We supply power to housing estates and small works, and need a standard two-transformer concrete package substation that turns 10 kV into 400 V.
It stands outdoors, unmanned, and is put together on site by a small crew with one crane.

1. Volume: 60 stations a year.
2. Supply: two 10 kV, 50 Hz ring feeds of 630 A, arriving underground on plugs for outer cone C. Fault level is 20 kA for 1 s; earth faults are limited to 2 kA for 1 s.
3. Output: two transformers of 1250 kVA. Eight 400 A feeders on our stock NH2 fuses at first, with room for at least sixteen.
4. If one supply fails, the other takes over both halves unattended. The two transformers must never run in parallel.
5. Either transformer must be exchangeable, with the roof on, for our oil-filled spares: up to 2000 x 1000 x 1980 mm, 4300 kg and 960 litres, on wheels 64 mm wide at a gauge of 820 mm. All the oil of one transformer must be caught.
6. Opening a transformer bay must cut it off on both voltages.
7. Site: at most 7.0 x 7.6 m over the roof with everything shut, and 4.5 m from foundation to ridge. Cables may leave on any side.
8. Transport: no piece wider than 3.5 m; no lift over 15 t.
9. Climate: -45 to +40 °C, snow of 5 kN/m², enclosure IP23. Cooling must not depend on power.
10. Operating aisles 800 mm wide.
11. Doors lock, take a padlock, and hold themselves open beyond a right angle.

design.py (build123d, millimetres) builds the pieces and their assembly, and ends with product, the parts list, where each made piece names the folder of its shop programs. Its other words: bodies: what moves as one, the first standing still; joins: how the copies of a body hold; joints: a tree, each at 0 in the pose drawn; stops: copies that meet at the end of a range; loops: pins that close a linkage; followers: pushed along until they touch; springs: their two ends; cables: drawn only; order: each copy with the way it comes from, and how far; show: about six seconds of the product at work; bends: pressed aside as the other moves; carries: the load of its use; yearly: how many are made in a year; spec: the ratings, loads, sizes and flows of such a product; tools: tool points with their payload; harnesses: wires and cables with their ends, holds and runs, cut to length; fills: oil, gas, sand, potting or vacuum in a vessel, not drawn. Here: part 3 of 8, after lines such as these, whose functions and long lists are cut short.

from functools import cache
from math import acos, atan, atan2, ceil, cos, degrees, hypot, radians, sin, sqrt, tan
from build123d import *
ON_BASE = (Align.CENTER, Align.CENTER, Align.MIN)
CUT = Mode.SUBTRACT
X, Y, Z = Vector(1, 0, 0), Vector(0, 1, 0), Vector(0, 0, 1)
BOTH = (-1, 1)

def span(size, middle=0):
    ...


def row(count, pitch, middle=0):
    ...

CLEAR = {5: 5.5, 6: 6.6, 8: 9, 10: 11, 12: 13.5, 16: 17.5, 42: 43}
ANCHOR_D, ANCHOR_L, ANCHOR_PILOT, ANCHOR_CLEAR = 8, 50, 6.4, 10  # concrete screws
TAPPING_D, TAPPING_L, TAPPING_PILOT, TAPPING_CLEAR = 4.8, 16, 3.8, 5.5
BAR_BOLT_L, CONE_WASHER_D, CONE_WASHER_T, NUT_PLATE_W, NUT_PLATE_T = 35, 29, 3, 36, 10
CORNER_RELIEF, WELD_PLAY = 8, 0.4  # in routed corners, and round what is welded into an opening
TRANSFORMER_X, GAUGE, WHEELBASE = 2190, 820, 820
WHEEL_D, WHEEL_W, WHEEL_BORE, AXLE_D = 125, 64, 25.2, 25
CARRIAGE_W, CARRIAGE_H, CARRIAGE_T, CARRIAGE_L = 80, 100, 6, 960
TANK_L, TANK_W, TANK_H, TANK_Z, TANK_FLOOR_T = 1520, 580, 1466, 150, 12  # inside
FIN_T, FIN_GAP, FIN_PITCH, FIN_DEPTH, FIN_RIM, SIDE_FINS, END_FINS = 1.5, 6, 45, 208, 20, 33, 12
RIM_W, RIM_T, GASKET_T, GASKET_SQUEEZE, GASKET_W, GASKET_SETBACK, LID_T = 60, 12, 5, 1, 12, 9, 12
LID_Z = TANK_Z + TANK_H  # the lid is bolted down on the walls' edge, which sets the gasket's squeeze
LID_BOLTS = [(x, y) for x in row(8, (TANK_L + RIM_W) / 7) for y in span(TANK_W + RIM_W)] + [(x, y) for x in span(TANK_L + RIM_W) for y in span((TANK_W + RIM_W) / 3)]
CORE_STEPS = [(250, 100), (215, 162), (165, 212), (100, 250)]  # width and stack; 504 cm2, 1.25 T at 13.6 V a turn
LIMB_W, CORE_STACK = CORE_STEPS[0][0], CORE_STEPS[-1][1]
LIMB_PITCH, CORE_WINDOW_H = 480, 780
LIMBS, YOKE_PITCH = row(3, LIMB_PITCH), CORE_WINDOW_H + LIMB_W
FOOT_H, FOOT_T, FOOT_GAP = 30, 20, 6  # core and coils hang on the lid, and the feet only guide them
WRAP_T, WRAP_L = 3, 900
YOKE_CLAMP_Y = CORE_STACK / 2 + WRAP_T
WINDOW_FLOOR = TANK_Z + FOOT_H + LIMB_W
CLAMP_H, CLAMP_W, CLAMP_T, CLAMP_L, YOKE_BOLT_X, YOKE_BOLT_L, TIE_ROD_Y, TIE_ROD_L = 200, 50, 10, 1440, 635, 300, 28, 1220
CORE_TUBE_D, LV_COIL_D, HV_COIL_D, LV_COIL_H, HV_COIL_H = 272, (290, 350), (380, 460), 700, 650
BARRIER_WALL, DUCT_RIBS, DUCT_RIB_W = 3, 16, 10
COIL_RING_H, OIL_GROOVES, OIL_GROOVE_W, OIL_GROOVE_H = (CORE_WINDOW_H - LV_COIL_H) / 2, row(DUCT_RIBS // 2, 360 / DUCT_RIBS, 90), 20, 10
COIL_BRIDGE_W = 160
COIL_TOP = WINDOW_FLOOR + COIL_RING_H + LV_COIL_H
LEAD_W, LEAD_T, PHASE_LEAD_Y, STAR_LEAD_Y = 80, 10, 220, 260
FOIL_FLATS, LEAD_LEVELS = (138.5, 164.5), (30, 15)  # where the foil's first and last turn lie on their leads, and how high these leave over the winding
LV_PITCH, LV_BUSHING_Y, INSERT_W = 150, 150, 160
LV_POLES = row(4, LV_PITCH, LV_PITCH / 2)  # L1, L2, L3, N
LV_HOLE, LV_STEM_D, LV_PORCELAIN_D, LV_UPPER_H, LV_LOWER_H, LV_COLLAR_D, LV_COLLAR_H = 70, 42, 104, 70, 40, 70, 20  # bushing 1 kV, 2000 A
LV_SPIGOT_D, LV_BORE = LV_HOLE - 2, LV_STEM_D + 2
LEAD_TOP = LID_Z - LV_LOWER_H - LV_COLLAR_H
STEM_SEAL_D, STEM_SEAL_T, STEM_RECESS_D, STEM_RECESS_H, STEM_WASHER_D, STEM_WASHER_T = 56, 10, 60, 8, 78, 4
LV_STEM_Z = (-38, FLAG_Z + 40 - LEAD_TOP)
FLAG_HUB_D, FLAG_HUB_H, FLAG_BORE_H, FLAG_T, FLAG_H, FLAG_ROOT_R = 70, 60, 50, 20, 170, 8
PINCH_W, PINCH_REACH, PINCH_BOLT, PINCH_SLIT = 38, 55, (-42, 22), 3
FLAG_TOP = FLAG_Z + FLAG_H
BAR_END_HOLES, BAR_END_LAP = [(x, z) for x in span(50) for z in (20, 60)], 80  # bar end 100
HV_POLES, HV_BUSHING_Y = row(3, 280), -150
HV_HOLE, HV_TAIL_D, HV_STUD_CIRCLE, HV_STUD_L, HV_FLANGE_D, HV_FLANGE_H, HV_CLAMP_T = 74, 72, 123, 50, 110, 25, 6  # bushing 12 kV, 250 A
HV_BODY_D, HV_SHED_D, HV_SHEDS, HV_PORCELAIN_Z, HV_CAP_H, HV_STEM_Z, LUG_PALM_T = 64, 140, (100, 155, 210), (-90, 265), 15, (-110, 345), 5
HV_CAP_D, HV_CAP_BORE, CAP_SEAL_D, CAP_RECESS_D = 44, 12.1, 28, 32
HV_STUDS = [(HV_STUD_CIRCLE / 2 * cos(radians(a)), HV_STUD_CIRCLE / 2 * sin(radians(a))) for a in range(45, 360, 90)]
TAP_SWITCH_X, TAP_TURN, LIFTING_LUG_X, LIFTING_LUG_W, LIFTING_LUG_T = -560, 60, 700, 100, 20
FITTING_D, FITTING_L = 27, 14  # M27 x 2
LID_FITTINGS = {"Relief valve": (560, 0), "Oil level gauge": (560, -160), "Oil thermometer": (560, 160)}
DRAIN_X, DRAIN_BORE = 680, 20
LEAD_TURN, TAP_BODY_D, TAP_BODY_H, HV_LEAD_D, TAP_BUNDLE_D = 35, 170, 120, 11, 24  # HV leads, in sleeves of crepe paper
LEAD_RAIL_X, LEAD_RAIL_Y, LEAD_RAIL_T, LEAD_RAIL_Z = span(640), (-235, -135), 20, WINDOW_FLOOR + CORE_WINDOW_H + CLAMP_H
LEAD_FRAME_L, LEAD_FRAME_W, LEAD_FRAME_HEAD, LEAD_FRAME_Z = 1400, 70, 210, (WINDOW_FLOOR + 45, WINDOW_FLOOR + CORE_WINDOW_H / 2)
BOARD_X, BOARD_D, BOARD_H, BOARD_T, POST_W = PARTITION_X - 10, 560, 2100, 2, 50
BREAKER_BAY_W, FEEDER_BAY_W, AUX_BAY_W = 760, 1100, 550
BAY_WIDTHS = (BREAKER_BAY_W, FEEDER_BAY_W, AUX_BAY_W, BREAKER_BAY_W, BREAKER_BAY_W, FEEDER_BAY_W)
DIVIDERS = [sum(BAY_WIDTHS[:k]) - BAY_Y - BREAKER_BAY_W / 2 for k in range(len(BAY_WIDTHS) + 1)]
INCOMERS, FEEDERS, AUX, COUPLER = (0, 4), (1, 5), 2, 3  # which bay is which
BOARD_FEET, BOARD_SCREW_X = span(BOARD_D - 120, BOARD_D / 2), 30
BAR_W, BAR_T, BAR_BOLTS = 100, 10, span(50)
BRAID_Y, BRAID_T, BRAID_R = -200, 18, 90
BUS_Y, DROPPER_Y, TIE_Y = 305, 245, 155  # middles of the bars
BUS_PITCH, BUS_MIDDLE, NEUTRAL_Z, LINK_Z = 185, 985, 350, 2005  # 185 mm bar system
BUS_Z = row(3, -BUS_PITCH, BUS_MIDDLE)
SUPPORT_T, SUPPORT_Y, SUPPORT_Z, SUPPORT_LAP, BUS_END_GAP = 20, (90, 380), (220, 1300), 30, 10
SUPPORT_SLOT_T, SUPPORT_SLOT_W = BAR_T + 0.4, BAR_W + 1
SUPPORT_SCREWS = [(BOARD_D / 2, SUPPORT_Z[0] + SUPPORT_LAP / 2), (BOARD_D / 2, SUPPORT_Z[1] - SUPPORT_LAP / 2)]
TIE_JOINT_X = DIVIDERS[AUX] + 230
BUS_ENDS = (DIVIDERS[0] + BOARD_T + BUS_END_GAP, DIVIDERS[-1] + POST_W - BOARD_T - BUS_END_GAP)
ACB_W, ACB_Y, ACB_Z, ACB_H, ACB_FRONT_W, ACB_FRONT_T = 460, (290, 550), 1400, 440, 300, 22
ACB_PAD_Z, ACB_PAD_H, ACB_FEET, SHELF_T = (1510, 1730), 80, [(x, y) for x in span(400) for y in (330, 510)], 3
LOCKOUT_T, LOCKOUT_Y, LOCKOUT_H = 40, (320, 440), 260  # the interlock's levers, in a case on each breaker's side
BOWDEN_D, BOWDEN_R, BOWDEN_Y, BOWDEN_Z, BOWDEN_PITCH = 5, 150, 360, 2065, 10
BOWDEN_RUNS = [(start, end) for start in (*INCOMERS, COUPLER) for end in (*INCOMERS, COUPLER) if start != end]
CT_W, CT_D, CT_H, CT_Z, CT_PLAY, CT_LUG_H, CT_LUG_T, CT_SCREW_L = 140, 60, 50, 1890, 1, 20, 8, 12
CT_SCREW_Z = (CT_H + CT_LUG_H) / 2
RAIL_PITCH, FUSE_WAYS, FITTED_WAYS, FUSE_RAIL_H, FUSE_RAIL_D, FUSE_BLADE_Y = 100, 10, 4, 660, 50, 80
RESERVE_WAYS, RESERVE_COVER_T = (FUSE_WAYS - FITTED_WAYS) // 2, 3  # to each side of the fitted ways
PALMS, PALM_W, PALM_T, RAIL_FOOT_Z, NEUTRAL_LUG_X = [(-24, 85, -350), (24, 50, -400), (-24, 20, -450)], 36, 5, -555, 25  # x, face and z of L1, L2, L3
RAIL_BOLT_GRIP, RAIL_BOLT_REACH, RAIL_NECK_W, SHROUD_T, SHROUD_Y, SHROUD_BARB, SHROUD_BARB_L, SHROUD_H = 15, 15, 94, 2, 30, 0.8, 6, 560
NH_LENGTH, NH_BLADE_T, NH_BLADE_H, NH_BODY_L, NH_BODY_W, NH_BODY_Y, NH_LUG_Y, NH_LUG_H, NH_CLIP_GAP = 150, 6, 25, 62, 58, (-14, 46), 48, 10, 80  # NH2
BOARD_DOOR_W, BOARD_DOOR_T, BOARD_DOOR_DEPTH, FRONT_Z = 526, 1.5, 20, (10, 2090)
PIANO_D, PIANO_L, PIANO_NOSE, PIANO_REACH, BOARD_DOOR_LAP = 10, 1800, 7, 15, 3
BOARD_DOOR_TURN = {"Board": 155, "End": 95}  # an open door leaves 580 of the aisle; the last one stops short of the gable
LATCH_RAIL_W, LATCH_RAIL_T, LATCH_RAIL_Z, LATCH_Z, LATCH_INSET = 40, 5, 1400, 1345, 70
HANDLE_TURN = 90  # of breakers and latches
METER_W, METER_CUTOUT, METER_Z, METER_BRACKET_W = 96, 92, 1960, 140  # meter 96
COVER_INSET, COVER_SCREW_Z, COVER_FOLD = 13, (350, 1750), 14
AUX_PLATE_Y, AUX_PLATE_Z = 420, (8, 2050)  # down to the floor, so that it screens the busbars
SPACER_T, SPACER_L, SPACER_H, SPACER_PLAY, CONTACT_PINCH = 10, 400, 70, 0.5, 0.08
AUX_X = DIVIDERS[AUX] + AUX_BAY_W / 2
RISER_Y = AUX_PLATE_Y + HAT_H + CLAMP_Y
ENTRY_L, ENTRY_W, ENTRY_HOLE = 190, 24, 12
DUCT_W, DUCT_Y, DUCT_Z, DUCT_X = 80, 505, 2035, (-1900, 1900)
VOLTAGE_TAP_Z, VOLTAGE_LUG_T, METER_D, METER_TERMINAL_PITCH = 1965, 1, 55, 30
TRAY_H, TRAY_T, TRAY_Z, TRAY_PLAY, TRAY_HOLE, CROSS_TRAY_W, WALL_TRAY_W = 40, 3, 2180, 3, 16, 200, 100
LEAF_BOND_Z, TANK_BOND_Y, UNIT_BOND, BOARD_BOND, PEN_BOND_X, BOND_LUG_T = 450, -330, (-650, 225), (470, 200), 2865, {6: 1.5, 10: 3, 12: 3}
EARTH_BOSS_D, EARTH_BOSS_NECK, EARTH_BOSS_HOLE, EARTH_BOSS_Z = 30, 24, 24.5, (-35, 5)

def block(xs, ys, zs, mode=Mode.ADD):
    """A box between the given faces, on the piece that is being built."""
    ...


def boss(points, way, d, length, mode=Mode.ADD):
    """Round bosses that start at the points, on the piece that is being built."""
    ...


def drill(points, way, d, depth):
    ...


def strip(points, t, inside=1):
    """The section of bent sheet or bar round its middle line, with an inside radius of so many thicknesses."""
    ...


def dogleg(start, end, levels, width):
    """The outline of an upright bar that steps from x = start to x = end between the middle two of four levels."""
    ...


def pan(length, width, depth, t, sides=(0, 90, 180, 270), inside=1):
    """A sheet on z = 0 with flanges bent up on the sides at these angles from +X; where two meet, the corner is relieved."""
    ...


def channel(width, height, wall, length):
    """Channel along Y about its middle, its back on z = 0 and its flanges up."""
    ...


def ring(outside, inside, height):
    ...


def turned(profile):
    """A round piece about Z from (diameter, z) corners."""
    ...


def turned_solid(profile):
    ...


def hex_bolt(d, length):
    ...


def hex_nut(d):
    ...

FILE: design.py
def make_carriage_beam():
    with BuildPart() as piece:
        with Locations(Rot(Y=180)):
            add(channel(CARRIAGE_W, CARRIAGE_H, CARRIAGE_T, CARRIAGE_L))
        drill([(-CARRIAGE_W / 2, y, WHEEL_D / 2 + TANK_FLOOR_T - TANK_Z) for y in span(WHEELBASE)], X, AXLE_D, CARRIAGE_W)
        drill([(-CARRIAGE_W / 2, TANK_BOND_Y, -CARRIAGE_H / 2)], X, 10, CARRIAGE_W)  # M10 for the earth bond
    return piece.part


def make_tank_floor():
    """It is set inside the walls."""
    with BuildPart() as piece:
        Box(TANK_L, TANK_W, TANK_FLOOR_T, align=ON_BASE)
        drill([(DRAIN_X, 0, 0)], Z, DRAIN_BORE, TANK_FLOOR_T)
    return piece.part


def finned_wall(length, fins):
    """Hollow fins toward +Y, open to the oil; they flex as it swells. They run from the floor to the rim, and carry the oil's pressure between these."""
    height = TANK_FLOOR_T + TANK_H
    with BuildPart() as piece:
        block((0, length), (0, FIN_T), (0, height))
        with Locations(*[(x, 0, height / 2) for x in row(fins, FIN_PITCH, length / 2)]):
            on_wall = (Align.CENTER, Align.MIN, Align.CENTER)
            Box(FIN_GAP + 2 * FIN_T, FIN_DEPTH + FIN_T, height - 2 * FIN_RIM, align=on_wall)
            Box(FIN_GAP, FIN_DEPTH, height - 2 * (FIN_RIM + FIN_T), align=on_wall, mode=CUT)
    return piece.part


def make_tank_side_wall():
    return finned_wall(TANK_L + 2 * FIN_T, SIDE_FINS)


def make_tank_end_wall():
    return finned_wall(TANK_W, END_FINS)


def lid_plate(thickness, hole):
    with BuildPart() as piece:
        with BuildSketch():
            RectangleRounded(TANK_L + 2 * RIM_W, TANK_W + 2 * RIM_W, RIM_W / 2)
            with Locations(*LID_BOLTS):
                Circle(hole / 2, mode=CUT)
        extrude(amount=thickness)
    return piece.part


def make_tank_rim():
    """It fits the walls closely, and is welded to them all round."""
    outside = 2 * FIN_T + WELD_PLAY / 4
    with BuildPart() as piece:
        add(lid_plate(RIM_T, 12))
        block(span(TANK_L + outside), span(TANK_W + outside), (0, RIM_T), CUT)
    return piece.part


def make_lid_gasket():
    """A narrow band between the walls' edge and the bolts, which takes 7 kN a bolt."""
    inside = 2 * GASKET_SETBACK
    with BuildPart() as piece:
        with BuildSketch():
            RectangleRounded(TANK_L + inside + 2 * GASKET_W, TANK_W + inside + 2 * GASKET_W, GASKET_W + 5)
            RectangleRounded(TANK_L + inside, TANK_W + inside, 5, mode=CUT)
        extrude(amount=GASKET_T)
    return piece.part


def make_tank_lid():
    with BuildPart() as piece:
        add(lid_plate(LID_T, CLEAR[12]))
        with BuildSketch():
            with Locations((LV_PITCH / 2, LV_BUSHING_Y)):
                SlotCenterToCenter(3 * LV_PITCH, INSERT_W + WELD_PLAY)
        extrude(amount=LID_T, mode=CUT)
        drill([(x, HV_BUSHING_Y, 0) for x in HV_POLES], Z, HV_HOLE, LID_T)
        drill([(TAP_SWITCH_X, 0, 0)], Z, CLEAR[42], LID_T)
        drill([(x, y, 0) for x, y in LID_FITTINGS.values()], Z, FITTING_D, LID_T)
        for x in span(2 * LIFTING_LUG_X + 1):
            block(span(LIFTING_LUG_T + 1, x), span(LIFTING_LUG_W + 1), (0, LID_T), CUT)
    return piece.part


def lv_pole_plate(width, hole, thickness):
    with BuildPart() as piece:
        with BuildSketch():
            SlotCenterToCenter(3 * LV_PITCH, width)
            with GridLocations(LV_PITCH, 0, len(LV_POLES), 1):
                Circle(hole / 2, mode=CUT)
        extrude(amount=thickness)
    return piece.part


def make_lid_insert():
    """Not magnetic, so that no steel ring closes round a single phase of 1804 A."""
    return lv_pole_plate(INSERT_W, LV_HOLE, LID_T)


def make_lifting_lug():
    """It passes through the lid, whose top is z = 0, and is welded between the upper yoke clamps: core and coils hang on it."""
    foot, eye = LEAD_RAIL_Z - LID_Z - LID_T, 45
    with BuildPart() as piece:
        with BuildSketch(Plane.YZ) as outline:
            half = [(YOKE_CLAMP_Y, foot - CLAMP_H / 2), (YOKE_CLAMP_Y, foot), (LIFTING_LUG_W / 2, foot / 2), (LIFTING_LUG_W / 2, LIFTING_LUG_W)]
            Polygon(*half, *[(-y, z) for y, z in reversed(half)], align=None)
            fillet(outline.vertices().group_by(Axis.Y)[-1], eye)
            with Locations((0, LIFTING_LUG_W / 2)):
                Circle(eye / 2, mode=CUT)
        extrude(amount=LIFTING_LUG_T / 2, both=True)
    return piece.part


def screwed_fitting(body, probe=0):
    """A fitting with its thread below z = 0."""
    tip = [(0, -probe), (10, -probe), (10, -FITTING_L)] if probe else [(0, -FITTING_L)]
    return turned([*tip, (FITTING_D, -FITTING_L), (FITTING_D, 0), (40, 0), (40, 14), *body, (0, body[-1][1])])


def make_drain_valve():
    return turned([(0, DRAIN_BORE), (DRAIN_BORE, DRAIN_BORE), (DRAIN_BORE, 0), (45, 0), (45, 34), (32, 34), (32, 60), (42, 60), (42, 80), (0, 80)])


def make_relief_valve():
    return screwed_fitting([(34, 14), (34, 120), (64, 120), (64, 160), (50, 170)])


def make_oil_level_gauge():
    return screwed_fitting([(46, 14), (46, 100), (36, 110)], 90)


def make_oil_thermometer():
    return screwed_fitting([(16, 14), (16, 50), (80, 50), (80, 75)], 120)


def laminated(outline):
    """Packets of strip, the widest in the middle; outline gives a strip's corners from half its width."""
    with BuildPart() as piece:
        for width, stack in CORE_STEPS:
            with BuildSketch(Plane.XZ):
                Polygon(*outline(width / 2), align=None)
            extrude(amount=stack / 2, both=True)
    return piece.part


def make_core_yoke():
    """About its middle line, with a V notch for the middle limb."""
    return laminated(lambda h: [(-LIMB_PITCH - h, -h), (LIMB_PITCH + h, -h), (LIMB_PITCH - h, h), (h, h), (0, 0), (-h, h), (h - LIMB_PITCH, h)])


def make_outer_limb():
    """From the lower yoke's middle line, with the window toward -X."""
    return laminated(lambda h: [(-h, h), (h, -h), (h, YOKE_PITCH + h), (-h, YOKE_PITCH - h)])


def make_middle_limb():
    return laminated(lambda h: [(0, 0), (h, h), (h, YOKE_PITCH - h), (0, YOKE_PITCH), (-h, YOKE_PITCH - h), (-h, h)])


def make_core_foot():
    with BuildPart() as piece:
        block(span(FOOT_T), span(TANK_W - 4), (FOOT_GAP, WINDOW_FLOOR - CLAMP_H - TANK_Z))
        block(span(FOOT_T), span(2 * YOKE_CLAMP_Y + 2), (FOOT_H - WRAP_T, LIMB_W), CUT)
    return piece.part


def make_yoke_wrap():
    """A pressboard channel that keeps a yoke off its clamps and feet; z = 0 on the yoke's middle line."""
    with BuildPart() as piece:
        block(span(WRAP_L), span(2 * YOKE_CLAMP_Y), (-LIMB_W / 2 - WRAP_T, LIMB_W / 2))
        fillet(piece.edges().filter_by(Axis.X).group_by(Axis.Z)[0], 2 * WRAP_T)
        block(span(WRAP_L), span(CORE_STACK), span(LIMB_W), CUT)
    return piece.part


def make_yoke_clamp():
    with BuildPart() as piece:
        add(channel(CLAMP_H, CLAMP_W, CLAMP_T, CLAMP_L))
        drill([(0, y, 0) for y in span(2 * YOKE_BOLT_X)], Z, CLEAR[16], CLAMP_T)
        drill([(-CLAMP_H / 2, y, TIE_ROD_Y) for y in span(LIMB_PITCH)], X, CLEAR[16], CLAMP_H)
    return piece.part


def make_tie_rod():
    return hex_bolt(16, TIE_ROD_L)


def make_lead_rail():
    """It lies on the upper clamp under two tie rods' heads, and holds the lead frame's top."""
    with BuildPart() as piece:
        block(LEAD_RAIL_X, LEAD_RAIL_Y, (0, LEAD_RAIL_T))
        drill([(x, -YOKE_CLAMP_Y - TIE_ROD_Y, 0) for x in span(LIMB_PITCH)], Z, CLEAR[16], LEAD_RAIL_T)
    return piece.part


def make_lead_frame():
    """It stands on the core's feet before the coils. Line and delta leads are lashed to its front, 25 from the windings and 24 from the tank,
    and the tap leads to its back."""
    foot, top = WINDOW_FLOOR - CLAMP_H, LEAD_RAIL_Z + LEAD_RAIL_T
    with BuildPart() as piece:
        with BuildSketch(Plane.XZ) as outline:
            with Locations(*[(x, (foot + top) / 2) for x in span(GAUGE)]):
                Rectangle(LEAD_FRAME_W, top - foot)
            with Locations(*[(0, z) for z in LEAD_FRAME_Z]):
                Rectangle(GAUGE, LEAD_FRAME_W)
            with Locations((0, top - LEAD_FRAME_HEAD / 2)):
                Rectangle(LEAD_FRAME_L, LEAD_FRAME_HEAD)
            fillet(outline.vertices(), 12)
        extrude(amount=LEAD_RAIL_T)
    return piece.part


def make_coil_ring():
    """Three rings in one, which press the windings; a gap passes each coil's LV leads, and a groove passes the oil to each duct."""
    collar, limbs = (LV_COIL_H - HV_COIL_H) / 2, [(x, 0, 0) for x in LIMBS]
    with BuildPart() as piece:
        boss(limbs, Z, HV_COIL_D[1], COIL_RING_H + collar)
        block(LIMBS[::2], span(COIL_BRIDGE_W), (0, COIL_RING_H + collar))
        fillet(piece.edges().filter_by(Axis.Z).filter_by(lambda edge: abs(abs(edge.center().Y) - COIL_BRIDGE_W / 2) < 0.1), 12)
        drill(limbs, Z, CORE_TUBE_D, COIL_RING_H)
        for x in LIMBS:
            drill([(x, 0, COIL_RING_H)], Z, HV_COIL_D[0], collar)
            block(span(LEAD_W + 20, x), (0, HV_COIL_D[1]), (0, COIL_RING_H + collar), CUT)
            with BuildSketch(Plane((x, 0, COIL_RING_H - OIL_GROOVE_H))):
                for angle in OIL_GROOVES:
                    SlotCenterToCenter(HV_COIL_D[1], OIL_GROOVE_W, rotation=angle)
            extrude(amount=collar + OIL_GROOVE_H, mode=CUT)
        for x in span(LIMB_PITCH):
            block(span(OIL_GROOVE_W, x), span(HV_COIL_D[1]), (COIL_RING_H - OIL_GROOVE_H, COIL_RING_H + collar), CUT)
    return piece.part


def ribbed_tube(diameters, wall_d):
    """A tube whose ribs fill the room between two diameters; the oil rises between them."""
    with BuildPart() as piece:
        with BuildSketch():
            Circle((wall_d + BARRIER_WALL) / 2)
            Circle((wall_d - BARRIER_WALL) / 2, mode=CUT)
            with PolarLocations(sum(diameters) / 4, DUCT_RIBS):
                Rectangle(diameters[1] - diameters[0], DUCT_RIB_W)
            Circle(diameters[1] / 2, mode=Mode.INTERSECT)
            Circle(diameters[0] / 2, mode=CUT)
        extrude(amount=LV_COIL_H)
    return piece.part


def flatted(d, flat):
    """A circle with a flat toward +Y."""
    with BuildSketch() as outline:
        Circle(d / 2)
        with Locations((0, flat)):
            Rectangle(d, d, align=(Align.CENTER, Align.MIN), mode=CUT)
    return outline.sketch


def make_core_tube():
    """The phase lead lies on its flat."""
    seat, outside = FOIL_FLATS[0] - LEAD_T, CORE_TUBE_D + 2 * BARRIER_WALL
    with BuildPart() as piece:
        add(ribbed_tube((CORE_TUBE_D, LV_COIL_D[0]), CORE_TUBE_D + BARRIER_WALL))
        block(span(outside), (seat, outside), (0, LV_COIL_H), CUT)
        extrude(flatted(outside, seat), amount=LV_COIL_H)
        extrude(flatted(CORE_TUBE_D, seat - BARRIER_WALL), amount=LV_COIL_H, mode=CUT)
    return piece.part


def make_lv_winding():
    """17 turns of aluminium foil 700 x 1.4: 231 V, 1804 A. Cooled on both faces, 1.65 kW/m2.
    Each end of the foil is welded over its whole height to a lead, on the inner and on the outer flat."""
    with BuildPart() as piece:
        extrude(flatted(LV_COIL_D[1], FOIL_FLATS[1]), amount=LV_COIL_H)
        extrude(flatted(LV_COIL_D[0], FOIL_FLATS[0]), amount=LV_COIL_H, mode=CUT)
    return piece.part


def make_winding_barrier():
    return ribbed_tube((LV_COIL_D[1], HV_COIL_D[0]), (LV_COIL_D[1] + HV_COIL_D[0]) / 2)


def make_hv_winding():
    """736 turns of enamelled aluminium strip 8 x 3, with taps 18 and 37 turns to each side: 10 kV, 42 A."""
    return ring(HV_COIL_D[1], HV_COIL_D[0], HV_COIL_H)


def winding_lead(outline, line, pole):
    """Bent along the line, then up to a bushing's stem; z = 0 is the top of the LV winding."""
    high = LEAD_TOP - COIL_TOP - LEAD_T / 2
    with BuildPart() as piece:
        extrude(Plane.YZ * strip([*line, (line[-1][0], high), (LV_BUSHING_Y - LEAD_W / 2, high)], LEAD_T), amount=TANK_L / 2, both=True)
        extrude(Plane.XZ * outline, amount=TANK_W, both=True, mode=Mode.INTERSECT)
        drill([(pole, LV_BUSHING_Y, high - LEAD_T / 2)], Z, CLEAR[42], LEAD_T)
    return piece.part


def phase_lead(k):
    """It runs down inside the winding's first turn, and leaves under the yoke clamp, 25 clear of the foil's edges."""
    height, leg, level = LEAD_TOP - COIL_TOP, FOIL_FLATS[0] - LEAD_T / 2, LEAD_LEVELS[0]
    outline = dogleg(LIMBS[k], LV_POLES[k], (-LV_COIL_H, LEAD_W + level, height - LEAD_W, height), LEAD_W)
    return winding_lead(outline, [(leg, -LV_COIL_H), (leg, level), (PHASE_LEAD_Y, level)], LV_POLES[k])


def make_phase_lead_l1():
    return phase_lead(0)


def make_phase_lead_l2():
    return phase_lead(1)


def make_phase_lead_l3():
    return phase_lead(2)


def make_finish_lead():
    """It runs down outside the winding's last turn, leaves under the phase lead, and laps the star lead."""
    leg, level, lap = FOIL_FLATS[1] + LEAD_T / 2, LEAD_LEVELS[1], STAR_LEAD_Y - LEAD_T
    with BuildPart() as piece:
        extrude(Plane.YZ * strip([(leg, -LV_COIL_H), (leg, level), (lap, level), (lap, 2 * LEAD_W - LEAD_T)], LEAD_T, 1.3), amount=LEAD_W / 2, both=True)
    return piece.part


def make_star_lead():
    with BuildSketch() as outline:
        with Locations((0, 1.5 * LEAD_W)):
            Rectangle(2 * (LIMB_PITCH + LEAD_T) + LEAD_W, LEAD_W)
        with Locations((LV_POLES[3], LEAD_W)):
            Rectangle(LEAD_W, LEAD_TOP - COIL_TOP - LEAD_W, align=(Align.CENTER, Align.MIN))
    return winding_lead(outline.sketch, [(STAR_LEAD_Y, LEAD_W)], LV_POLES[3])


def make_bushing_gasket():
    return ring(LV_PORCELAIN_D, HV_TAIL_D, GASKET_T)


def make_lv_gasket():
    return lv_pole_plate(LV_PORCELAIN_D, LV_SPIGOT_D - 1.5, GASKET_T)  # stretched over the spigots


def make_lv_outer_porcelain():
    """The stem is centred by its seal, in the recess."""
    waist, seat = LV_PORCELAIN_D - 18, LV_UPPER_H - STEM_RECESS_H
    return turned([(LV_BORE, -10), (LV_SPIGOT_D, -10), (LV_SPIGOT_D, 0), (LV_PORCELAIN_D, 0), (LV_PORCELAIN_D, 18), (waist, 28), (waist, 38), (LV_PORCELAIN_D, 44),
                   (LV_PORCELAIN_D, 52), (waist, LV_UPPER_H), (STEM_RECESS_D, LV_UPPER_H), (STEM_RECESS_D, seat), (LV_BORE, seat)])


def make_lv_inner_porcelain():
    return ring(LV_PORCELAIN_D, LV_BORE, LV_LOWER_H)


def make_lv_stem():
    """M42 x 3 at both ends; z = 0 under the collar."""
    low, high = LV_STEM_Z
    return turned([(0, low), (LV_STEM_D, low), (LV_STEM_D, 0), (LV_COLLAR_D, 0), (LV_COLLAR_D, LV_COLLAR_H), (LV_STEM_D, LV_COLLAR_H), (LV_STEM_D, high), (0, high)])


def make_stem_seal():
    """Squeezed into the porcelain's recess and against the stem's plain shank."""
    return ring(STEM_SEAL_D, LV_STEM_D - 0.5, STEM_SEAL_T)


def make_cap_seal():
    return ring(CAP_SEAL_D, 12, GASKET_T)


def make_stem_nut():
    """Its captive conical washer, pressed flat, stands on z = 0."""
    with BuildPart() as piece:
        add(ring(STEM_WASHER_D, CLEAR[42], STEM_WASHER_T))
        with Locations((0, 0, STEM_WASHER_T)):
            add(hex_nut(42))
    return piece.part


def flag_casting():
    with BuildPart() as piece:
        Cylinder(FLAG_HUB_D / 2, FLAG_H, align=ON_BASE)
        with BuildSketch(Plane.YZ):
            with Locations(*[(y, FLAG_HUB_H + FLAG_H / 2) for y in span(FLAG_T + FLAG_HUB_D)]):
                RectangleRounded(FLAG_HUB_D, FLAG_H, FLAG_ROOT_R)
        extrude(amount=FLAG_HUB_D, both=True, mode=CUT)
        with BuildSketch(Plane.XZ):
            neck, shoulder = FLAG_HUB_H + FLAG_ROOT_R, FLAG_H - BAR_END_LAP
            Polygon((0, neck), (FLAG_HUB_D / 2 - 2, neck), (BAR_W / 2, shoulder), (BAR_W / 2, FLAG_H), (0, FLAG_H), align=None)
            mirror(about=Plane.YZ)
        extrude(amount=FLAG_T / 2, both=True)
        block(span(PINCH_W), (-PINCH_REACH, 0), (0, FLAG_HUB_H))
    return piece.part


def make_lv_flag():
    """A bolt M10 across the slit draws the hub's thread tight on the stem."""
    with BuildPart() as piece:
        add(flag_casting())
        drill([(0, 0, 0)], Z, LV_STEM_D, FLAG_BORE_H)
        block(span(PINCH_SLIT), (-PINCH_REACH, -FLAG_T / 2 - FLAG_ROOT_R), (0, FLAG_HUB_H), CUT)
        for way, d in ((X, CLEAR[10]), (-X, 10)):
            drill([(0, *PINCH_BOLT)], way, d, PINCH_W / 2)
        drill([(x, -FLAG_T / 2, FLAG_H - z) for x, z in BAR_END_HOLES], Y, 12, FLAG_T)
    return piece.part


def make_hv_porcelain():
    low, high = HV_PORCELAIN_Z
    bore, tail, seat = 14, HV_TAIL_D, high - GASKET_T + GASKET_SQUEEZE
    sheds = [corner for z in HV_SHEDS for corner in ((HV_BODY_D, z + 4), (HV_SHED_D - 6, z), (HV_SHED_D, z + 4), (HV_SHED_D - 4, z + 10), (HV_BODY_D, z + 28))]
    return turned([(bore, low), (tail - 20, low), (tail, low / 2), (tail, 0), (HV_FLANGE_D, 0), (HV_FLANGE_D, HV_FLANGE_H), (HV_BODY_D, HV_FLANGE_H),
                   *sheds, (HV_BODY_D - 16, high), (CAP_RECESS_D, high), (CAP_RECESS_D, seat), (bore, seat)])


def make_hv_stem():
    """M12 at both ends."""
    return turned_solid([(12, z) for z in HV_STEM_Z])


def cap_profile():
    return [(HV_CAP_D - 16, HV_CAP_H), (HV_CAP_D, HV_CAP_H - 8), (HV_CAP_D, 0)]


def make_bushing_cap():
    """Soldered on the stem, it closes the porcelain."""
    return turned([(HV_CAP_BORE, HV_CAP_H), *cap_profile(), (HV_CAP_BORE, 0)])


def make_bushing_clamp():
    """A comb that slides round the three porcelains' necks and draws their flanges down on the gaskets."""
    with BuildPart() as piece:
        with BuildSketch():
            RectangleRounded(HV_POLES[2] - HV_POLES[0] + HV_STUD_CIRCLE, HV_STUD_CIRCLE, 15)
            with Locations(*[(x, 0) for x in HV_POLES]):
                SlotCenterPoint((0, HV_STUD_CIRCLE / 2), (0, 0), HV_BODY_D + 2, mode=CUT)
        extrude(amount=HV_CLAMP_T)
        drill([(pole + x, y, 0) for pole in HV_POLES for x, y in HV_STUDS], Z, CLEAR[10] + 1, HV_CLAMP_T)
    return piece.part


def make_stud_ring():
    """Welded on the lid round a bushing's gasket, as its stop."""
    with BuildPart() as piece:
        add(ring(HV_STUD_CIRCLE + 20, HV_FLANGE_D - 3, GASKET_T - GASKET_SQUEEZE))
        boss([(x, y, 0) for x, y in HV_STUDS], Z, 10, HV_STUD_L)
    return piece.part


def rotary_seat(start, way, d, depth, turn):
    """Cuts the bore of a bought unit's shaft, with the recess in which its stop dog swings from 0 to turn."""
    drill([start], way, d + 0.1, depth)
    with BuildSketch(Plane(start, z_dir=way), mode=Mode.PRIVATE) as recess:
        for angle in (0, turn):
            with Locations(Rot(Z=angle)):
                Rectangle(d + 1, 4.1, align=(Align.MIN, Align.CENTER))
        Polygon((0, 0), *[(Rot(Z=turn * k / 8) * Pos(d + 1, 0)).position for k in range(9)], align=None)
    extrude(recess.sketch, amount=6.2, dir=way, mode=CUT)


def rotary_shaft(d, length):
    """A bought unit's shaft along Z, with its stop dog toward +X."""
    boss([(0, 0, 0.1)], Z, d, length - 0.1)
    block((0, d), span(4), (0.1, 6.1))


def make_tap_switch_case():
    """z = 0 under the lid."""
    with BuildPart() as piece:
        add(turned([(0, -TAP_BODY_H), (TAP_BODY_D, -TAP_BODY_H), (TAP_BODY_D, -30), (70, -20), (70, 0), (42, 0), (42, 35), (0, 35)]))
        rotary_seat((0, 0, 0), Z, 14, 35, 2 * TAP_TURN)
    return piece.part


def make_tap_switch_knob():
    with BuildPart() as piece:
        rotary_shaft(14, 36)
        boss([(0, 0, 36)], Z, 36, 14)
        block(span(34), span(10), (50, 75))
    return piece.part


# ---------------------------------------------------------------- LV board


def bay_middle(k):
    return DIVIDERS[k] + BAY_WIDTHS[k] / 2


def board_wall():
    with BuildPart() as piece:
        with Locations(Pos(0, BOARD_D / 2, BOARD_H / 2) * Plane.YZ.location):
            add(pan(BOARD_D, BOARD_H, POST_W, BOARD_T))
        drill([(BOARD_SCREW_X, y, 0) for y in BOARD_FEET], Z, ANCHOR_CLEAR, BOARD_T)
        drill([(0, y, z) for y, z in SUPPORT_SCREWS], X, TAPPING_CLEAR, BOARD_T)
        drill([(x, BOARD_D, z) for x in span(2 * COVER_INSET, POST_W / 2) for z in COVER_SCREW_Z], -Y, TAPPING_PILOT, BOARD_T)
    return piece.part


def make_board_end_wall():
    with BuildPart() as piece:
        add(board_wall())
        drill([(0, BOARD_D - BOARD_BOND[0], BOARD_BOND[1])], X, EARTH_BOSS_HOLE, BOARD_T)
    return piece.part


def make_board_divider():
    with BuildPart() as piece:
        add(board_wall())
        block((0, BOARD_T), span(DUCT_W + 1, DUCT_Y), (DUCT_Z, DUCT_Z + TRAY_H + 1), CUT)
        block((0, BOARD_T), span(len(BOWDEN_RUNS) * BOWDEN_PITCH, BOWDEN_Y), span(BOWDEN_D + 1, BOWDEN_Z), CUT)
        block((0, BOARD_T), *[(low + SUPPORT_LAP, high - SUPPORT_LAP) for low, high in (SUPPORT_Y, SUPPORT_Z)], CUT)
    return piece.part


def make_board_roof():
    """Half of the row, from its outer end at x = 0, with slots that let out heat and arc gas."""
    length = (DIVIDERS[-1] + POST_W - DIVIDERS[0]) / 2
    with BuildPart() as piece:
        with BuildSketch():
            Rectangle(length, BOARD_D, align=(Align.MIN, Align.CENTER))
            with Locations((length / 2, 0)), GridLocations(length / 5, 30, 5, 5):
                Rectangle(length / 8, 8, mode=CUT)
        extrude(amount=BOARD_T)
    return piece.part


def make_entry_board_roof():
    with BuildPart() as piece:
        add(make_board_roof())
        with BuildSketch():
            with Locations((AUX_X - DIVIDERS[0], RISER_Y - BOARD_D / 2)):
                SlotOverall(ENTRY_L, ENTRY_W)
        extrude(amount=BOARD_T, mode=CUT)
    return piece.part


def make_breaker_shelf():
    with BuildPart() as piece:
        back, front = ACB_Y
        section = strip([(back, -50), (back, -SHELF_T / 2), (front, -SHELF_T / 2), (front, -50)], SHELF_T)
        extrude(Plane.YZ.offset(BOARD_T - BREAKER_BAY_W / 2) * section, amount=BREAKER_BAY_W - BOARD_T, dir=X)
        drill([(x, y, 0) for x, y in ACB_FEET], -Z, CLEAR[10], SHELF_T)
    return piece.part

def latch_rail(width):
    with BuildPart() as piece:
        block((3 * BOARD_T, width), (-LATCH_RAIL_T, 0), span(LATCH_RAIL_W))
    return piece.part


def make_long_latch_rail():
    return latch_rail(FEEDER_BAY_W)


def make_short_latch_rail():
    return latch_rail(AUX_BAY_W)


def make_auxiliary_plate():
    with BuildPart() as piece:
        low, high = AUX_PLATE_Z
        section = strip([(-25, low), (-BOARD_T / 2, low), (-BOARD_T / 2, high), (-25, high)], BOARD_T)
        extrude(Plane.YZ.offset(BOARD_T) * section, amount=AUX_BAY_W - BOARD_T, dir=X)
    return piece.part


def make_busbar_support():
    """Each bar stands on the bottom of its slot."""
    with BuildPart() as piece:
        block((0, SUPPORT_T), SUPPORT_Y, SUPPORT_Z)
        with BuildSketch(Plane.YZ.shift_origin((0, 0, (SUPPORT_SLOT_W - BAR_W) / 2))):
            with Locations((BUS_Y, NEUTRAL_Z), *[(y, z) for y in (BUS_Y, TIE_Y) for z in BUS_Z]):
                Rectangle(SUPPORT_SLOT_T, SUPPORT_SLOT_W)
                with GridLocations(SUPPORT_SLOT_T, SUPPORT_SLOT_W - CORNER_RELIEF, 2, 2):
                    Circle(CORNER_RELIEF / 2)
        extrude(amount=SUPPORT_T, mode=CUT)
        drill([(0, y, z) for y, z in SUPPORT_SCREWS], X, TAPPING_PILOT, SUPPORT_T)
    return piece.part


def lap_holes(joints):
    """Two M12 holes at each joint (x, z) of a bar whose faces look along Y."""
    drill([(x + u, -BOARD_D, z) for x, z in joints for u in BAR_BOLTS], Y, CLEAR[12], 2 * BOARD_D)


def fuse_ways(bay):
    return row(FUSE_WAYS, RAIL_PITCH, bay_middle(bay) + POST_W / 2)


def busbar(ends, joints, ways=()):
    with BuildPart() as piece:
        block(ends, span(BAR_T), span(BAR_W))
        lap_holes([(x, 0) for x in joints])
        if ways:
            drill([(x, -BAR_T / 2, 0) for x in ways], Y, 12, BAR_T)  # M12 for the fuse rails, or for the feeders' neutrals and the earth bond
    return piece.part


def make_first_section_busbar():
    """Drilled for all three poles, so that it serves for any phase."""
    return busbar((BUS_ENDS[0], TIE_JOINT_X + BAR_W / 2), [bay_middle(INCOMERS[0]) + x for x in LV_POLES[:3]], fuse_ways(FEEDERS[0]))


def make_second_section_busbar():
    return busbar((DIVIDERS[COUPLER] - BUS_END_GAP, BUS_ENDS[1]), [bay_middle(k) + x for k in (COUPLER, INCOMERS[1]) for x in LV_POLES[:3]], fuse_ways(FEEDERS[1]))


def make_neutral_busbar():
    return busbar(BUS_ENDS, [bay_middle(k) + LV_POLES[3] for k in INCOMERS], [PEN_BOND_X, *[x + NEUTRAL_LUG_X for k in FEEDERS for x in fuse_ways(k)]])


def upright_bar(top, bottom, knee, bolted_ends=2):
    """A bar between two joints (y, z), joggled at 45 degrees below the knee."""
    (upper_y, upper_z), (lower_y, lower_z) = top, bottom
    line = [(upper_y, upper_z + ACB_PAD_H / 2), (upper_y, knee), (lower_y, knee - abs(upper_y - lower_y)), (lower_y, lower_z - BAR_W / 2)]
    with BuildPart() as piece:
        extrude(Plane.YZ * strip(line, BAR_T), amount=BAR_W / 2, both=True)
        lap_holes([(0, upper_z), (0, lower_z)][:bolted_ends])
    return piece.part


def dropper(k):
    return upright_bar((DROPPER_Y, ACB_PAD_Z[0]), (BUS_Y - BAR_T, BUS_Z[k]), BUS_Z[k] + BAR_W + BAR_T)


def riser(k):
    return upright_bar((DROPPER_Y, ACB_PAD_Z[1]), (TIE_Y - BAR_T, BUS_Z[k]), ACB_PAD_Z[1] - BAR_W / 2, 1)


def tie_bar(k):
    """From the first section's busbar to the coupler's riser; laps that are never parted are welded."""
    end, knee = bay_middle(COUPLER) + LV_POLES[k] - TIE_JOINT_X, BAR_W / 2 + BAR_T
    line = [(-BAR_W / 2, BUS_Y - BAR_T), (knee, BUS_Y - BAR_T), (knee + BUS_Y - BAR_T - TIE_Y, TIE_Y), (end + BAR_W / 2, TIE_Y)]
    with BuildPart() as piece:
        extrude(strip(line, BAR_T), amount=BAR_W / 2, both=True)
    return piece.part


def make_dropper_l1():
    return dropper(0)


def make_dropper_l2():
    return dropper(1)


def make_dropper_l3():
    return dropper(2)


def make_neutral_dropper():
    return upright_bar((DROPPER_Y + BAR_T, ACB_PAD_Z[1]), (BUS_Y - BAR_T, NEUTRAL_Z), NEUTRAL_Z + BAR_W + BAR_T)


def make_riser_l1():
    return riser(0)


def make_riser_l2():
    return riser(1)


def make_riser_l3():
    return riser(2)


def make_tie_bar_l1():
    return tie_bar(0)


def make_tie_bar_l2():
    return tie_bar(1)


def make_tie_bar_l3():
    return tie_bar(2)


def make_lv_link():
    """From its braid through the partition to the breaker."""
    with BuildPart() as piece:
        line = [(BRAID_Y - BAR_END_LAP, LINK_Z), (DROPPER_Y, LINK_Z), (DROPPER_Y, ACB_PAD_Z[1] - ACB_PAD_H / 2)]
        extrude(Plane.YZ * strip(line, BAR_T), amount=BAR_W / 2, both=True)
        lap_holes([(0, ACB_PAD_Z[1])])
        drill([(0, DROPPER_Y - BAR_T / 2, VOLTAGE_TAP_Z)], Y, 6, BAR_T)  # M6 for a voltage tap
    return piece.part


def make_link_braid():
    """From the transformer's flag (bar end 100) to the link, on which its other palm is brazed; it takes up 10 each way."""
    flag_y, foot, level = BOARD_X - TRANSFORMER_X + LV_BUSHING_Y + (FLAG_T + BAR_T) / 2, FLAG_TOP - BAR_END_LAP, LINK_Z + BAR_T
    with BuildPart() as piece:
        for t, palm in ((BAR_T, 0), (BRAID_T, BAR_END_LAP + 10)):
            line = [(flag_y, foot + palm), (flag_y, level), (BRAID_Y - palm, level)]
            extrude(Plane.YZ * strip(line, t, BRAID_R / t - 0.5), amount=BAR_W / 2, both=True)
        drill([(x, flag_y - BAR_T / 2, foot + z) for x, z in BAR_END_HOLES], Y, CLEAR[12], BAR_T)
    return piece.part


def make_nut_plate():
    """Tapped M12 for both bolts of a lap, whose pressure it spreads."""
    with BuildPart() as piece:
        with BuildSketch(Plane.XZ):
            SlotCenterToCenter(BAR_BOLTS[1] - BAR_BOLTS[0], NUT_PLATE_W)
            with Locations(*[(x, 0) for x in BAR_BOLTS]):
                Circle(12 / 2, mode=CUT)
        extrude(amount=-NUT_PLATE_T)
    return piece.part


def make_air_breaker_case():
    face, middle = DROPPER_Y + BAR_T / 2, ACB_Z + ACB_H / 2
    with BuildPart() as piece:
        block(span(ACB_W), ACB_Y, (ACB_Z, ACB_Z + ACB_H))
        block(span(ACB_FRONT_W), (ACB_Y[1], ACB_Y[1] + ACB_FRONT_T), span(ACB_FRONT_W, middle))
        boss([(x, ACB_Y[1] + ACB_FRONT_T, middle + 115) for x in span(60, 80)], Y, 30, 4)  # on and off buttons
        block(span(90, -85), (ACB_Y[1] + ACB_FRONT_T - 2, ACB_Y[1] + ACB_FRONT_T), span(45, middle + 115), CUT)  # trip unit
        block((-ACB_W / 2 - LOCKOUT_T, -ACB_W / 2), LOCKOUT_Y, (ACB_Z + ACB_H - LOCKOUT_H, ACB_Z + ACB_H))  # interlock
        for x in LV_POLES[:3]:
            block(span(BAR_W, x), span(110, ACB_Y[0] + 90), (ACB_Z + ACB_H, ACB_Z + ACB_H + 20))  # arc chute
            for z in ACB_PAD_Z:
                block(span(BAR_W, x), (face, ACB_Y[0]), span(ACB_PAD_H, z))
        drill(breaker_pad_holes(), Y, 12, 25)
        drill([(x, y, ACB_Z) for x, y in ACB_FEET], Z, 10, 22)
        rotary_seat((0, ACB_Y[1], middle), Y, 16, ACB_FRONT_T, HANDLE_TURN)
    return piece.part


def breaker_pad_holes():
    return [(x + u, DROPPER_Y + BAR_T / 2, z) for z in ACB_PAD_Z for x in LV_POLES[:3] for u in BAR_BOLTS]


def make_air_breaker_handle():
    with BuildPart() as piece:
        rotary_shaft(16, ACB_FRONT_T + 1)
        boss([(0, 0, ACB_FRONT_T + 1)], Z, 50, 6)
        block((-25, 85), span(22), (ACB_FRONT_T + 7, ACB_FRONT_T + 20))
    return piece.part


def make_current_transformer():
    """Its window is 1 over the bar; its own screw, in one lug, presses the bar on the other."""
    with BuildPart() as piece:
        Box(CT_W, CT_D, CT_H)
        fillet(piece.edges().filter_by(Axis.Z), 10)
        Box(BAR_W + CT_PLAY, BAR_T + CT_PLAY, CT_H, mode=CUT)
        for side in BOTH:
            block(span(30), (side * BAR_T / 2, side * (BAR_T / 2 + CT_LUG_T)), span(CT_LUG_H, CT_SCREW_Z))
        with Locations(Pos(0, BAR_T / 2 + CT_SCREW_L, CT_SCREW_Z) * Rot(X=-90)):
            add(hex_bolt(6, CT_SCREW_L))
    return piece.part


def make_fuse_rail():
    """Three NH2 bases on a moulded rail, with a captive M12 bolt for each busbar; y = 0 on the bars' faces."""
    with BuildPart() as piece:
        block(span(RAIL_PITCH - 2), (0, SHROUD_Y), span(FUSE_RAIL_H))
        block(span(RAIL_NECK_W), (0, FUSE_RAIL_D), span(FUSE_RAIL_H))
        for x in span(RAIL_NECK_W):
            block(span(3 * SHROUD_BARB, x), (SHROUD_Y, SHROUD_Y + SHROUD_BARB_L), span(SHROUD_H), CUT)
        for z in row(3, BUS_PITCH):
            drill([(0, FUSE_RAIL_D, z)], -Y, 30, FUSE_RAIL_D - RAIL_BOLT_GRIP)
            with Locations(Pos(0, RAIL_BOLT_GRIP, z) * Rot(X=-90)):
                add(hex_bolt(12, RAIL_BOLT_GRIP + RAIL_BOLT_REACH))
            for side in BOTH:
                jaw = (z + side * NH_CLIP_GAP / 2, z + side * (NH_LENGTH / 2 + 1))
                block(span(30), (FUSE_RAIL_D, FUSE_BLADE_Y + NH_BLADE_H), jaw)
                block(span(NH_BLADE_T - CONTACT_PINCH), (FUSE_BLADE_Y, FUSE_BLADE_Y + NH_BLADE_H), jaw, CUT)  # sprung jaws
        block(span(RAIL_PITCH - 2), (0, SHROUD_Y), (RAIL_FOOT_Z, -FUSE_RAIL_H / 2))
        block(span(RAIL_NECK_W - 2), (3, SHROUD_Y), (RAIL_FOOT_Z, -FUSE_RAIL_H / 2), CUT)
        for x, y, z in PALMS:  # for the feeder's lugs M12: each on its own pillar, facing the aisle, so that a core passes before the palms below
            block(span(PALM_W, x), (0, y - PALM_T), span(PALM_W, z))
            block(span(PALM_W - 6, x), (0, y), span(PALM_W - 6, z))
        drill(PALMS, -Y, 12, 17)
    return piece.part


def make_nh2_fuse():
    """y = 0 at the blades' lower edge."""
    with BuildPart() as piece:
        block(span(NH_BODY_W), NH_BODY_Y, span(NH_BODY_L + 5))
        fillet(piece.edges().filter_by(Axis.Z), 5)
        block(span(NH_BLADE_T), (0, NH_BLADE_H), span(NH_LENGTH))
        for side in BOTH:
            lug = (side * NH_BODY_L / 2, side * (NH_BODY_L + 5) / 2)
            block(span(6), (NH_BODY_Y[1], NH_LUG_Y), lug)
            block(span(10), (NH_LUG_Y, NH_LUG_Y + NH_LUG_H), lug)
    return piece.part


def make_fuse_shroud():
    """Keeps fingers off a way's three fuses and palms, and parts the phases; it snaps into the rail's grooves."""
    front, inside = FUSE_BLADE_Y + NH_LUG_Y + NH_LUG_H, RAIL_NECK_W / 2
    with BuildPart() as piece:
        with BuildSketch():
            half = [(inside, SHROUD_Y), (inside + SHROUD_T, SHROUD_Y), (inside + SHROUD_T, front + SHROUD_T), (0, front + SHROUD_T), (0, front), (inside, front),
                    (inside, SHROUD_Y + SHROUD_BARB_L), (inside - SHROUD_BARB, SHROUD_Y + SHROUD_BARB_L)]
            Polygon(*half, align=None)
            mirror(about=Plane.YZ)
        extrude(amount=SHROUD_H / 2, both=True)
        block(span(RAIL_NECK_W + 2 * SHROUD_T), (SHROUD_Y, front + SHROUD_T), (RAIL_FOOT_Z, -SHROUD_H / 2))
        block(span(RAIL_NECK_W), (SHROUD_Y, front), (RAIL_FOOT_Z, -SHROUD_H / 2), CUT)
        block(span(RAIL_NECK_W), (FUSE_RAIL_D + 1, front), (SHROUD_H / 2 - SHROUD_T, SHROUD_H / 2))
        for z in [z for pole in row(3, BUS_PITCH) for z in span(NH_BODY_L + 5.2 + SHROUD_T, pole)]:
            block(span(NH_BODY_W), (FUSE_BLADE_Y + NH_BLADE_H + 2, front), span(SHROUD_T, z))
    return piece.part


def reserve_screws():
    return [(x, z) for x in span((RESERVE_WAYS - 1) * RAIL_PITCH) for z in span(2 * BUS_PITCH)]


def reserve_cover(lip):
    """Keeps fingers off the busbars from the fitted ways to the bay's side, toward +X; y = 0 on the bars' faces. Its screws are of polyamide."""
    half = RESERVE_WAYS * RAIL_PITCH / 2
    with BuildPart() as piece:
        block((1 - half, half + lip - 1), (0, RESERVE_COVER_T), span(FUSE_RAIL_H))
        for x in row(RESERVE_WAYS - 1, RAIL_PITCH):
            block(span(RESERVE_COVER_T, x), (0, RAIL_BOLT_GRIP), span(FUSE_RAIL_H))
        with Locations(*[Pos(x, RESERVE_COVER_T, z) * Rot(X=-90) for x, z in reserve_screws()]):
            add(hex_bolt(12, RESERVE_COVER_T + BAR_T))
    return piece.part


def make_reserve_cover():
    return reserve_cover((FEEDER_BAY_W - FUSE_WAYS * RAIL_PITCH + POST_W) / 2 - BOARD_T - SUPPORT_T)


def make_short_reserve_cover():
    return reserve_cover((FEEDER_BAY_W - FUSE_WAYS * RAIL_PITCH - POST_W) / 2)


def cover_screws():
    return [(x, z) for x in span(BREAKER_BAY_W - 2 * COVER_INSET, POST_W / 2) for z in COVER_SCREW_Z]


def make_coupler_cover():
    """Its sides are folded toward the aisle, to stiffen it and to hold it by."""
    with BuildPart() as piece:
        with Locations(Pos(POST_W / 2, 0, sum(FRONT_Z) / 2) * Rot(X=-90)):
            add(pan(BREAKER_BAY_W - 4, FRONT_Z[1] - FRONT_Z[0], COVER_FOLD, BOARD_DOOR_T, (0, 180)))
        block(span(ACB_FRONT_W + 4), (0, BOARD_DOOR_T), span(ACB_FRONT_W + 4, ACB_Z + ACB_H / 2), CUT)
        drill([(x, 0, z) for x, z in cover_screws()], Y, TAPPING_CLEAR, BOARD_DOOR_T)
        for z in row(5, 20, 150):
            block(span(ACB_W), (0, BOARD_DOOR_T), span(8, z), CUT)  # air inlet
    return piece.part


def make_incomer_cover():
    """The meter only looks through it, so that it comes off without a wire."""
    with BuildPart() as piece:
        add(make_coupler_cover())
        block(span(METER_W + 6), (0, BOARD_DOOR_T), span(METER_W + 6, METER_Z), CUT)
    return piece.part


def make_meter_bracket():
    """Welded under the board's roof, with its face at y = 0."""
    with BuildPart() as piece:
        section = strip([(-BOARD_T / 2, METER_Z - METER_BRACKET_W / 2), (-BOARD_T / 2, BOARD_H - BOARD_T / 2), (-POST_W, BOARD_H - BOARD_T / 2)], BOARD_T)
        extrude(Plane.YZ * section, amount=METER_BRACKET_W / 2, both=True)
        block(span(METER_CUTOUT), (-BOARD_T, 0), span(METER_CUTOUT, METER_Z), CUT)
    return piece.part


def make_panel_meter():
    """Two sprung arms catch behind the cut-out."""
    case, arm_l, arm_w, arm_t, barb = METER_CUTOUT - 0.4, 25, 12, 1.5, 0.8
    with BuildPart() as piece:
        block(span(METER_W), (0, 6), span(METER_W))
        block(span(case), (-METER_D, 0), span(case))
        block(span(METER_W - 12), (5, 6), span(METER_W - 12), CUT)
        for side in BOTH:
            flank = side * case / 2
            block((flank, flank - side * 3 * arm_t), (-arm_l, 0), span(arm_w + 2), CUT)
            with BuildSketch():
                Polygon(*[(flank + side * x, y) for x, y in ((-arm_t, -arm_l), (0, -arm_l), (0, -8), (barb, -BOARD_T), (0, -BOARD_T), (0, -0.5), (-arm_t, -0.5))][::side], align=None)
            extrude(amount=arm_w / 2, both=True)
    return piece.part


def board_door(hand):
    """Its face is z = 0 and Y is up; hand is the side of its latch."""
    with BuildPart() as piece:
        add(pan(BOARD_DOOR_W, FRONT_Z[1] - FRONT_Z[0], BOARD_DOOR_DEPTH, BOARD_DOOR_T))
        drill([(hand * (BOARD_DOOR_W / 2 - LATCH_INSET), LATCH_Z - sum(FRONT_Z) / 2, 0)], Z, 14, BOARD_DOOR_T)
    return piece.part


def make_right_board_door():
    return board_door(1)


def make_left_board_door():
    return board_door(-1)


def piano_half(outer, turn=0):
    """Half of a continuous hinge: its nose, toward +Y, runs with its knuckles; the frame's half has the pin and the stop."""
    knuckle, nose = PIANO_L / 5, PIANO_REACH if outer else PIANO_NOSE
    with BuildPart() as piece:
        for z in row(3 if outer else 2, 2 * knuckle):
            boss([(0, 0, z - knuckle / 2)], Z, PIANO_D, knuckle)
            block(span(3), (0, nose), span(knuckle, z))
            if outer:
                with Locations(Rot(Z=turn - 90)):
                    block((1.5, 4), (-PIANO_NOSE, 0), span(knuckle, z))
        block(span(3), (PIANO_D / 2 + 0.2, nose), span(PIANO_L))
        boss([(0, 0, -PIANO_L / 2)], Z, PIANO_D / 2 + (0 if outer else 0.1), PIANO_L, Mode.ADD if outer else CUT)
    return piece.part


def make_board_hinge_frame_half():
    return piano_half(True, BOARD_DOOR_TURN["Board"])


def make_end_hinge_frame_half():
    return piano_half(True, BOARD_DOOR_TURN["End"])


def make_board_hinge_door_half():
    return piano_half(False)


def make_latch_case():
    """z = 0 inside the door's face."""
    depth = BOARD_DOOR_DEPTH - BOARD_DOOR_T + BOARD_T + LATCH_RAIL_T
    with BuildPart() as piece:
        Cylinder(16, depth, align=ON_BASE)
        drill([(0, 0, 0)], Z, 10.1, depth)
        rotary_seat((0, 0, 8), Z, 10, depth, HANDLE_TURN)
    return piece.part


def make_latch_tongue():
    depth = BOARD_DOOR_DEPTH - BOARD_DOOR_T + BOARD_T + LATCH_RAIL_T
    with BuildPart() as piece:
        boss([(0, 0, -3)], Z, 10, depth + 7)
        block(span(7), span(7), (-12, -3))  # square for the key
        block((0, 10), span(4), (8.1, 14.1))
        block((-10, 43), span(20), (depth + 0.1, depth + 4))
    return piece.part
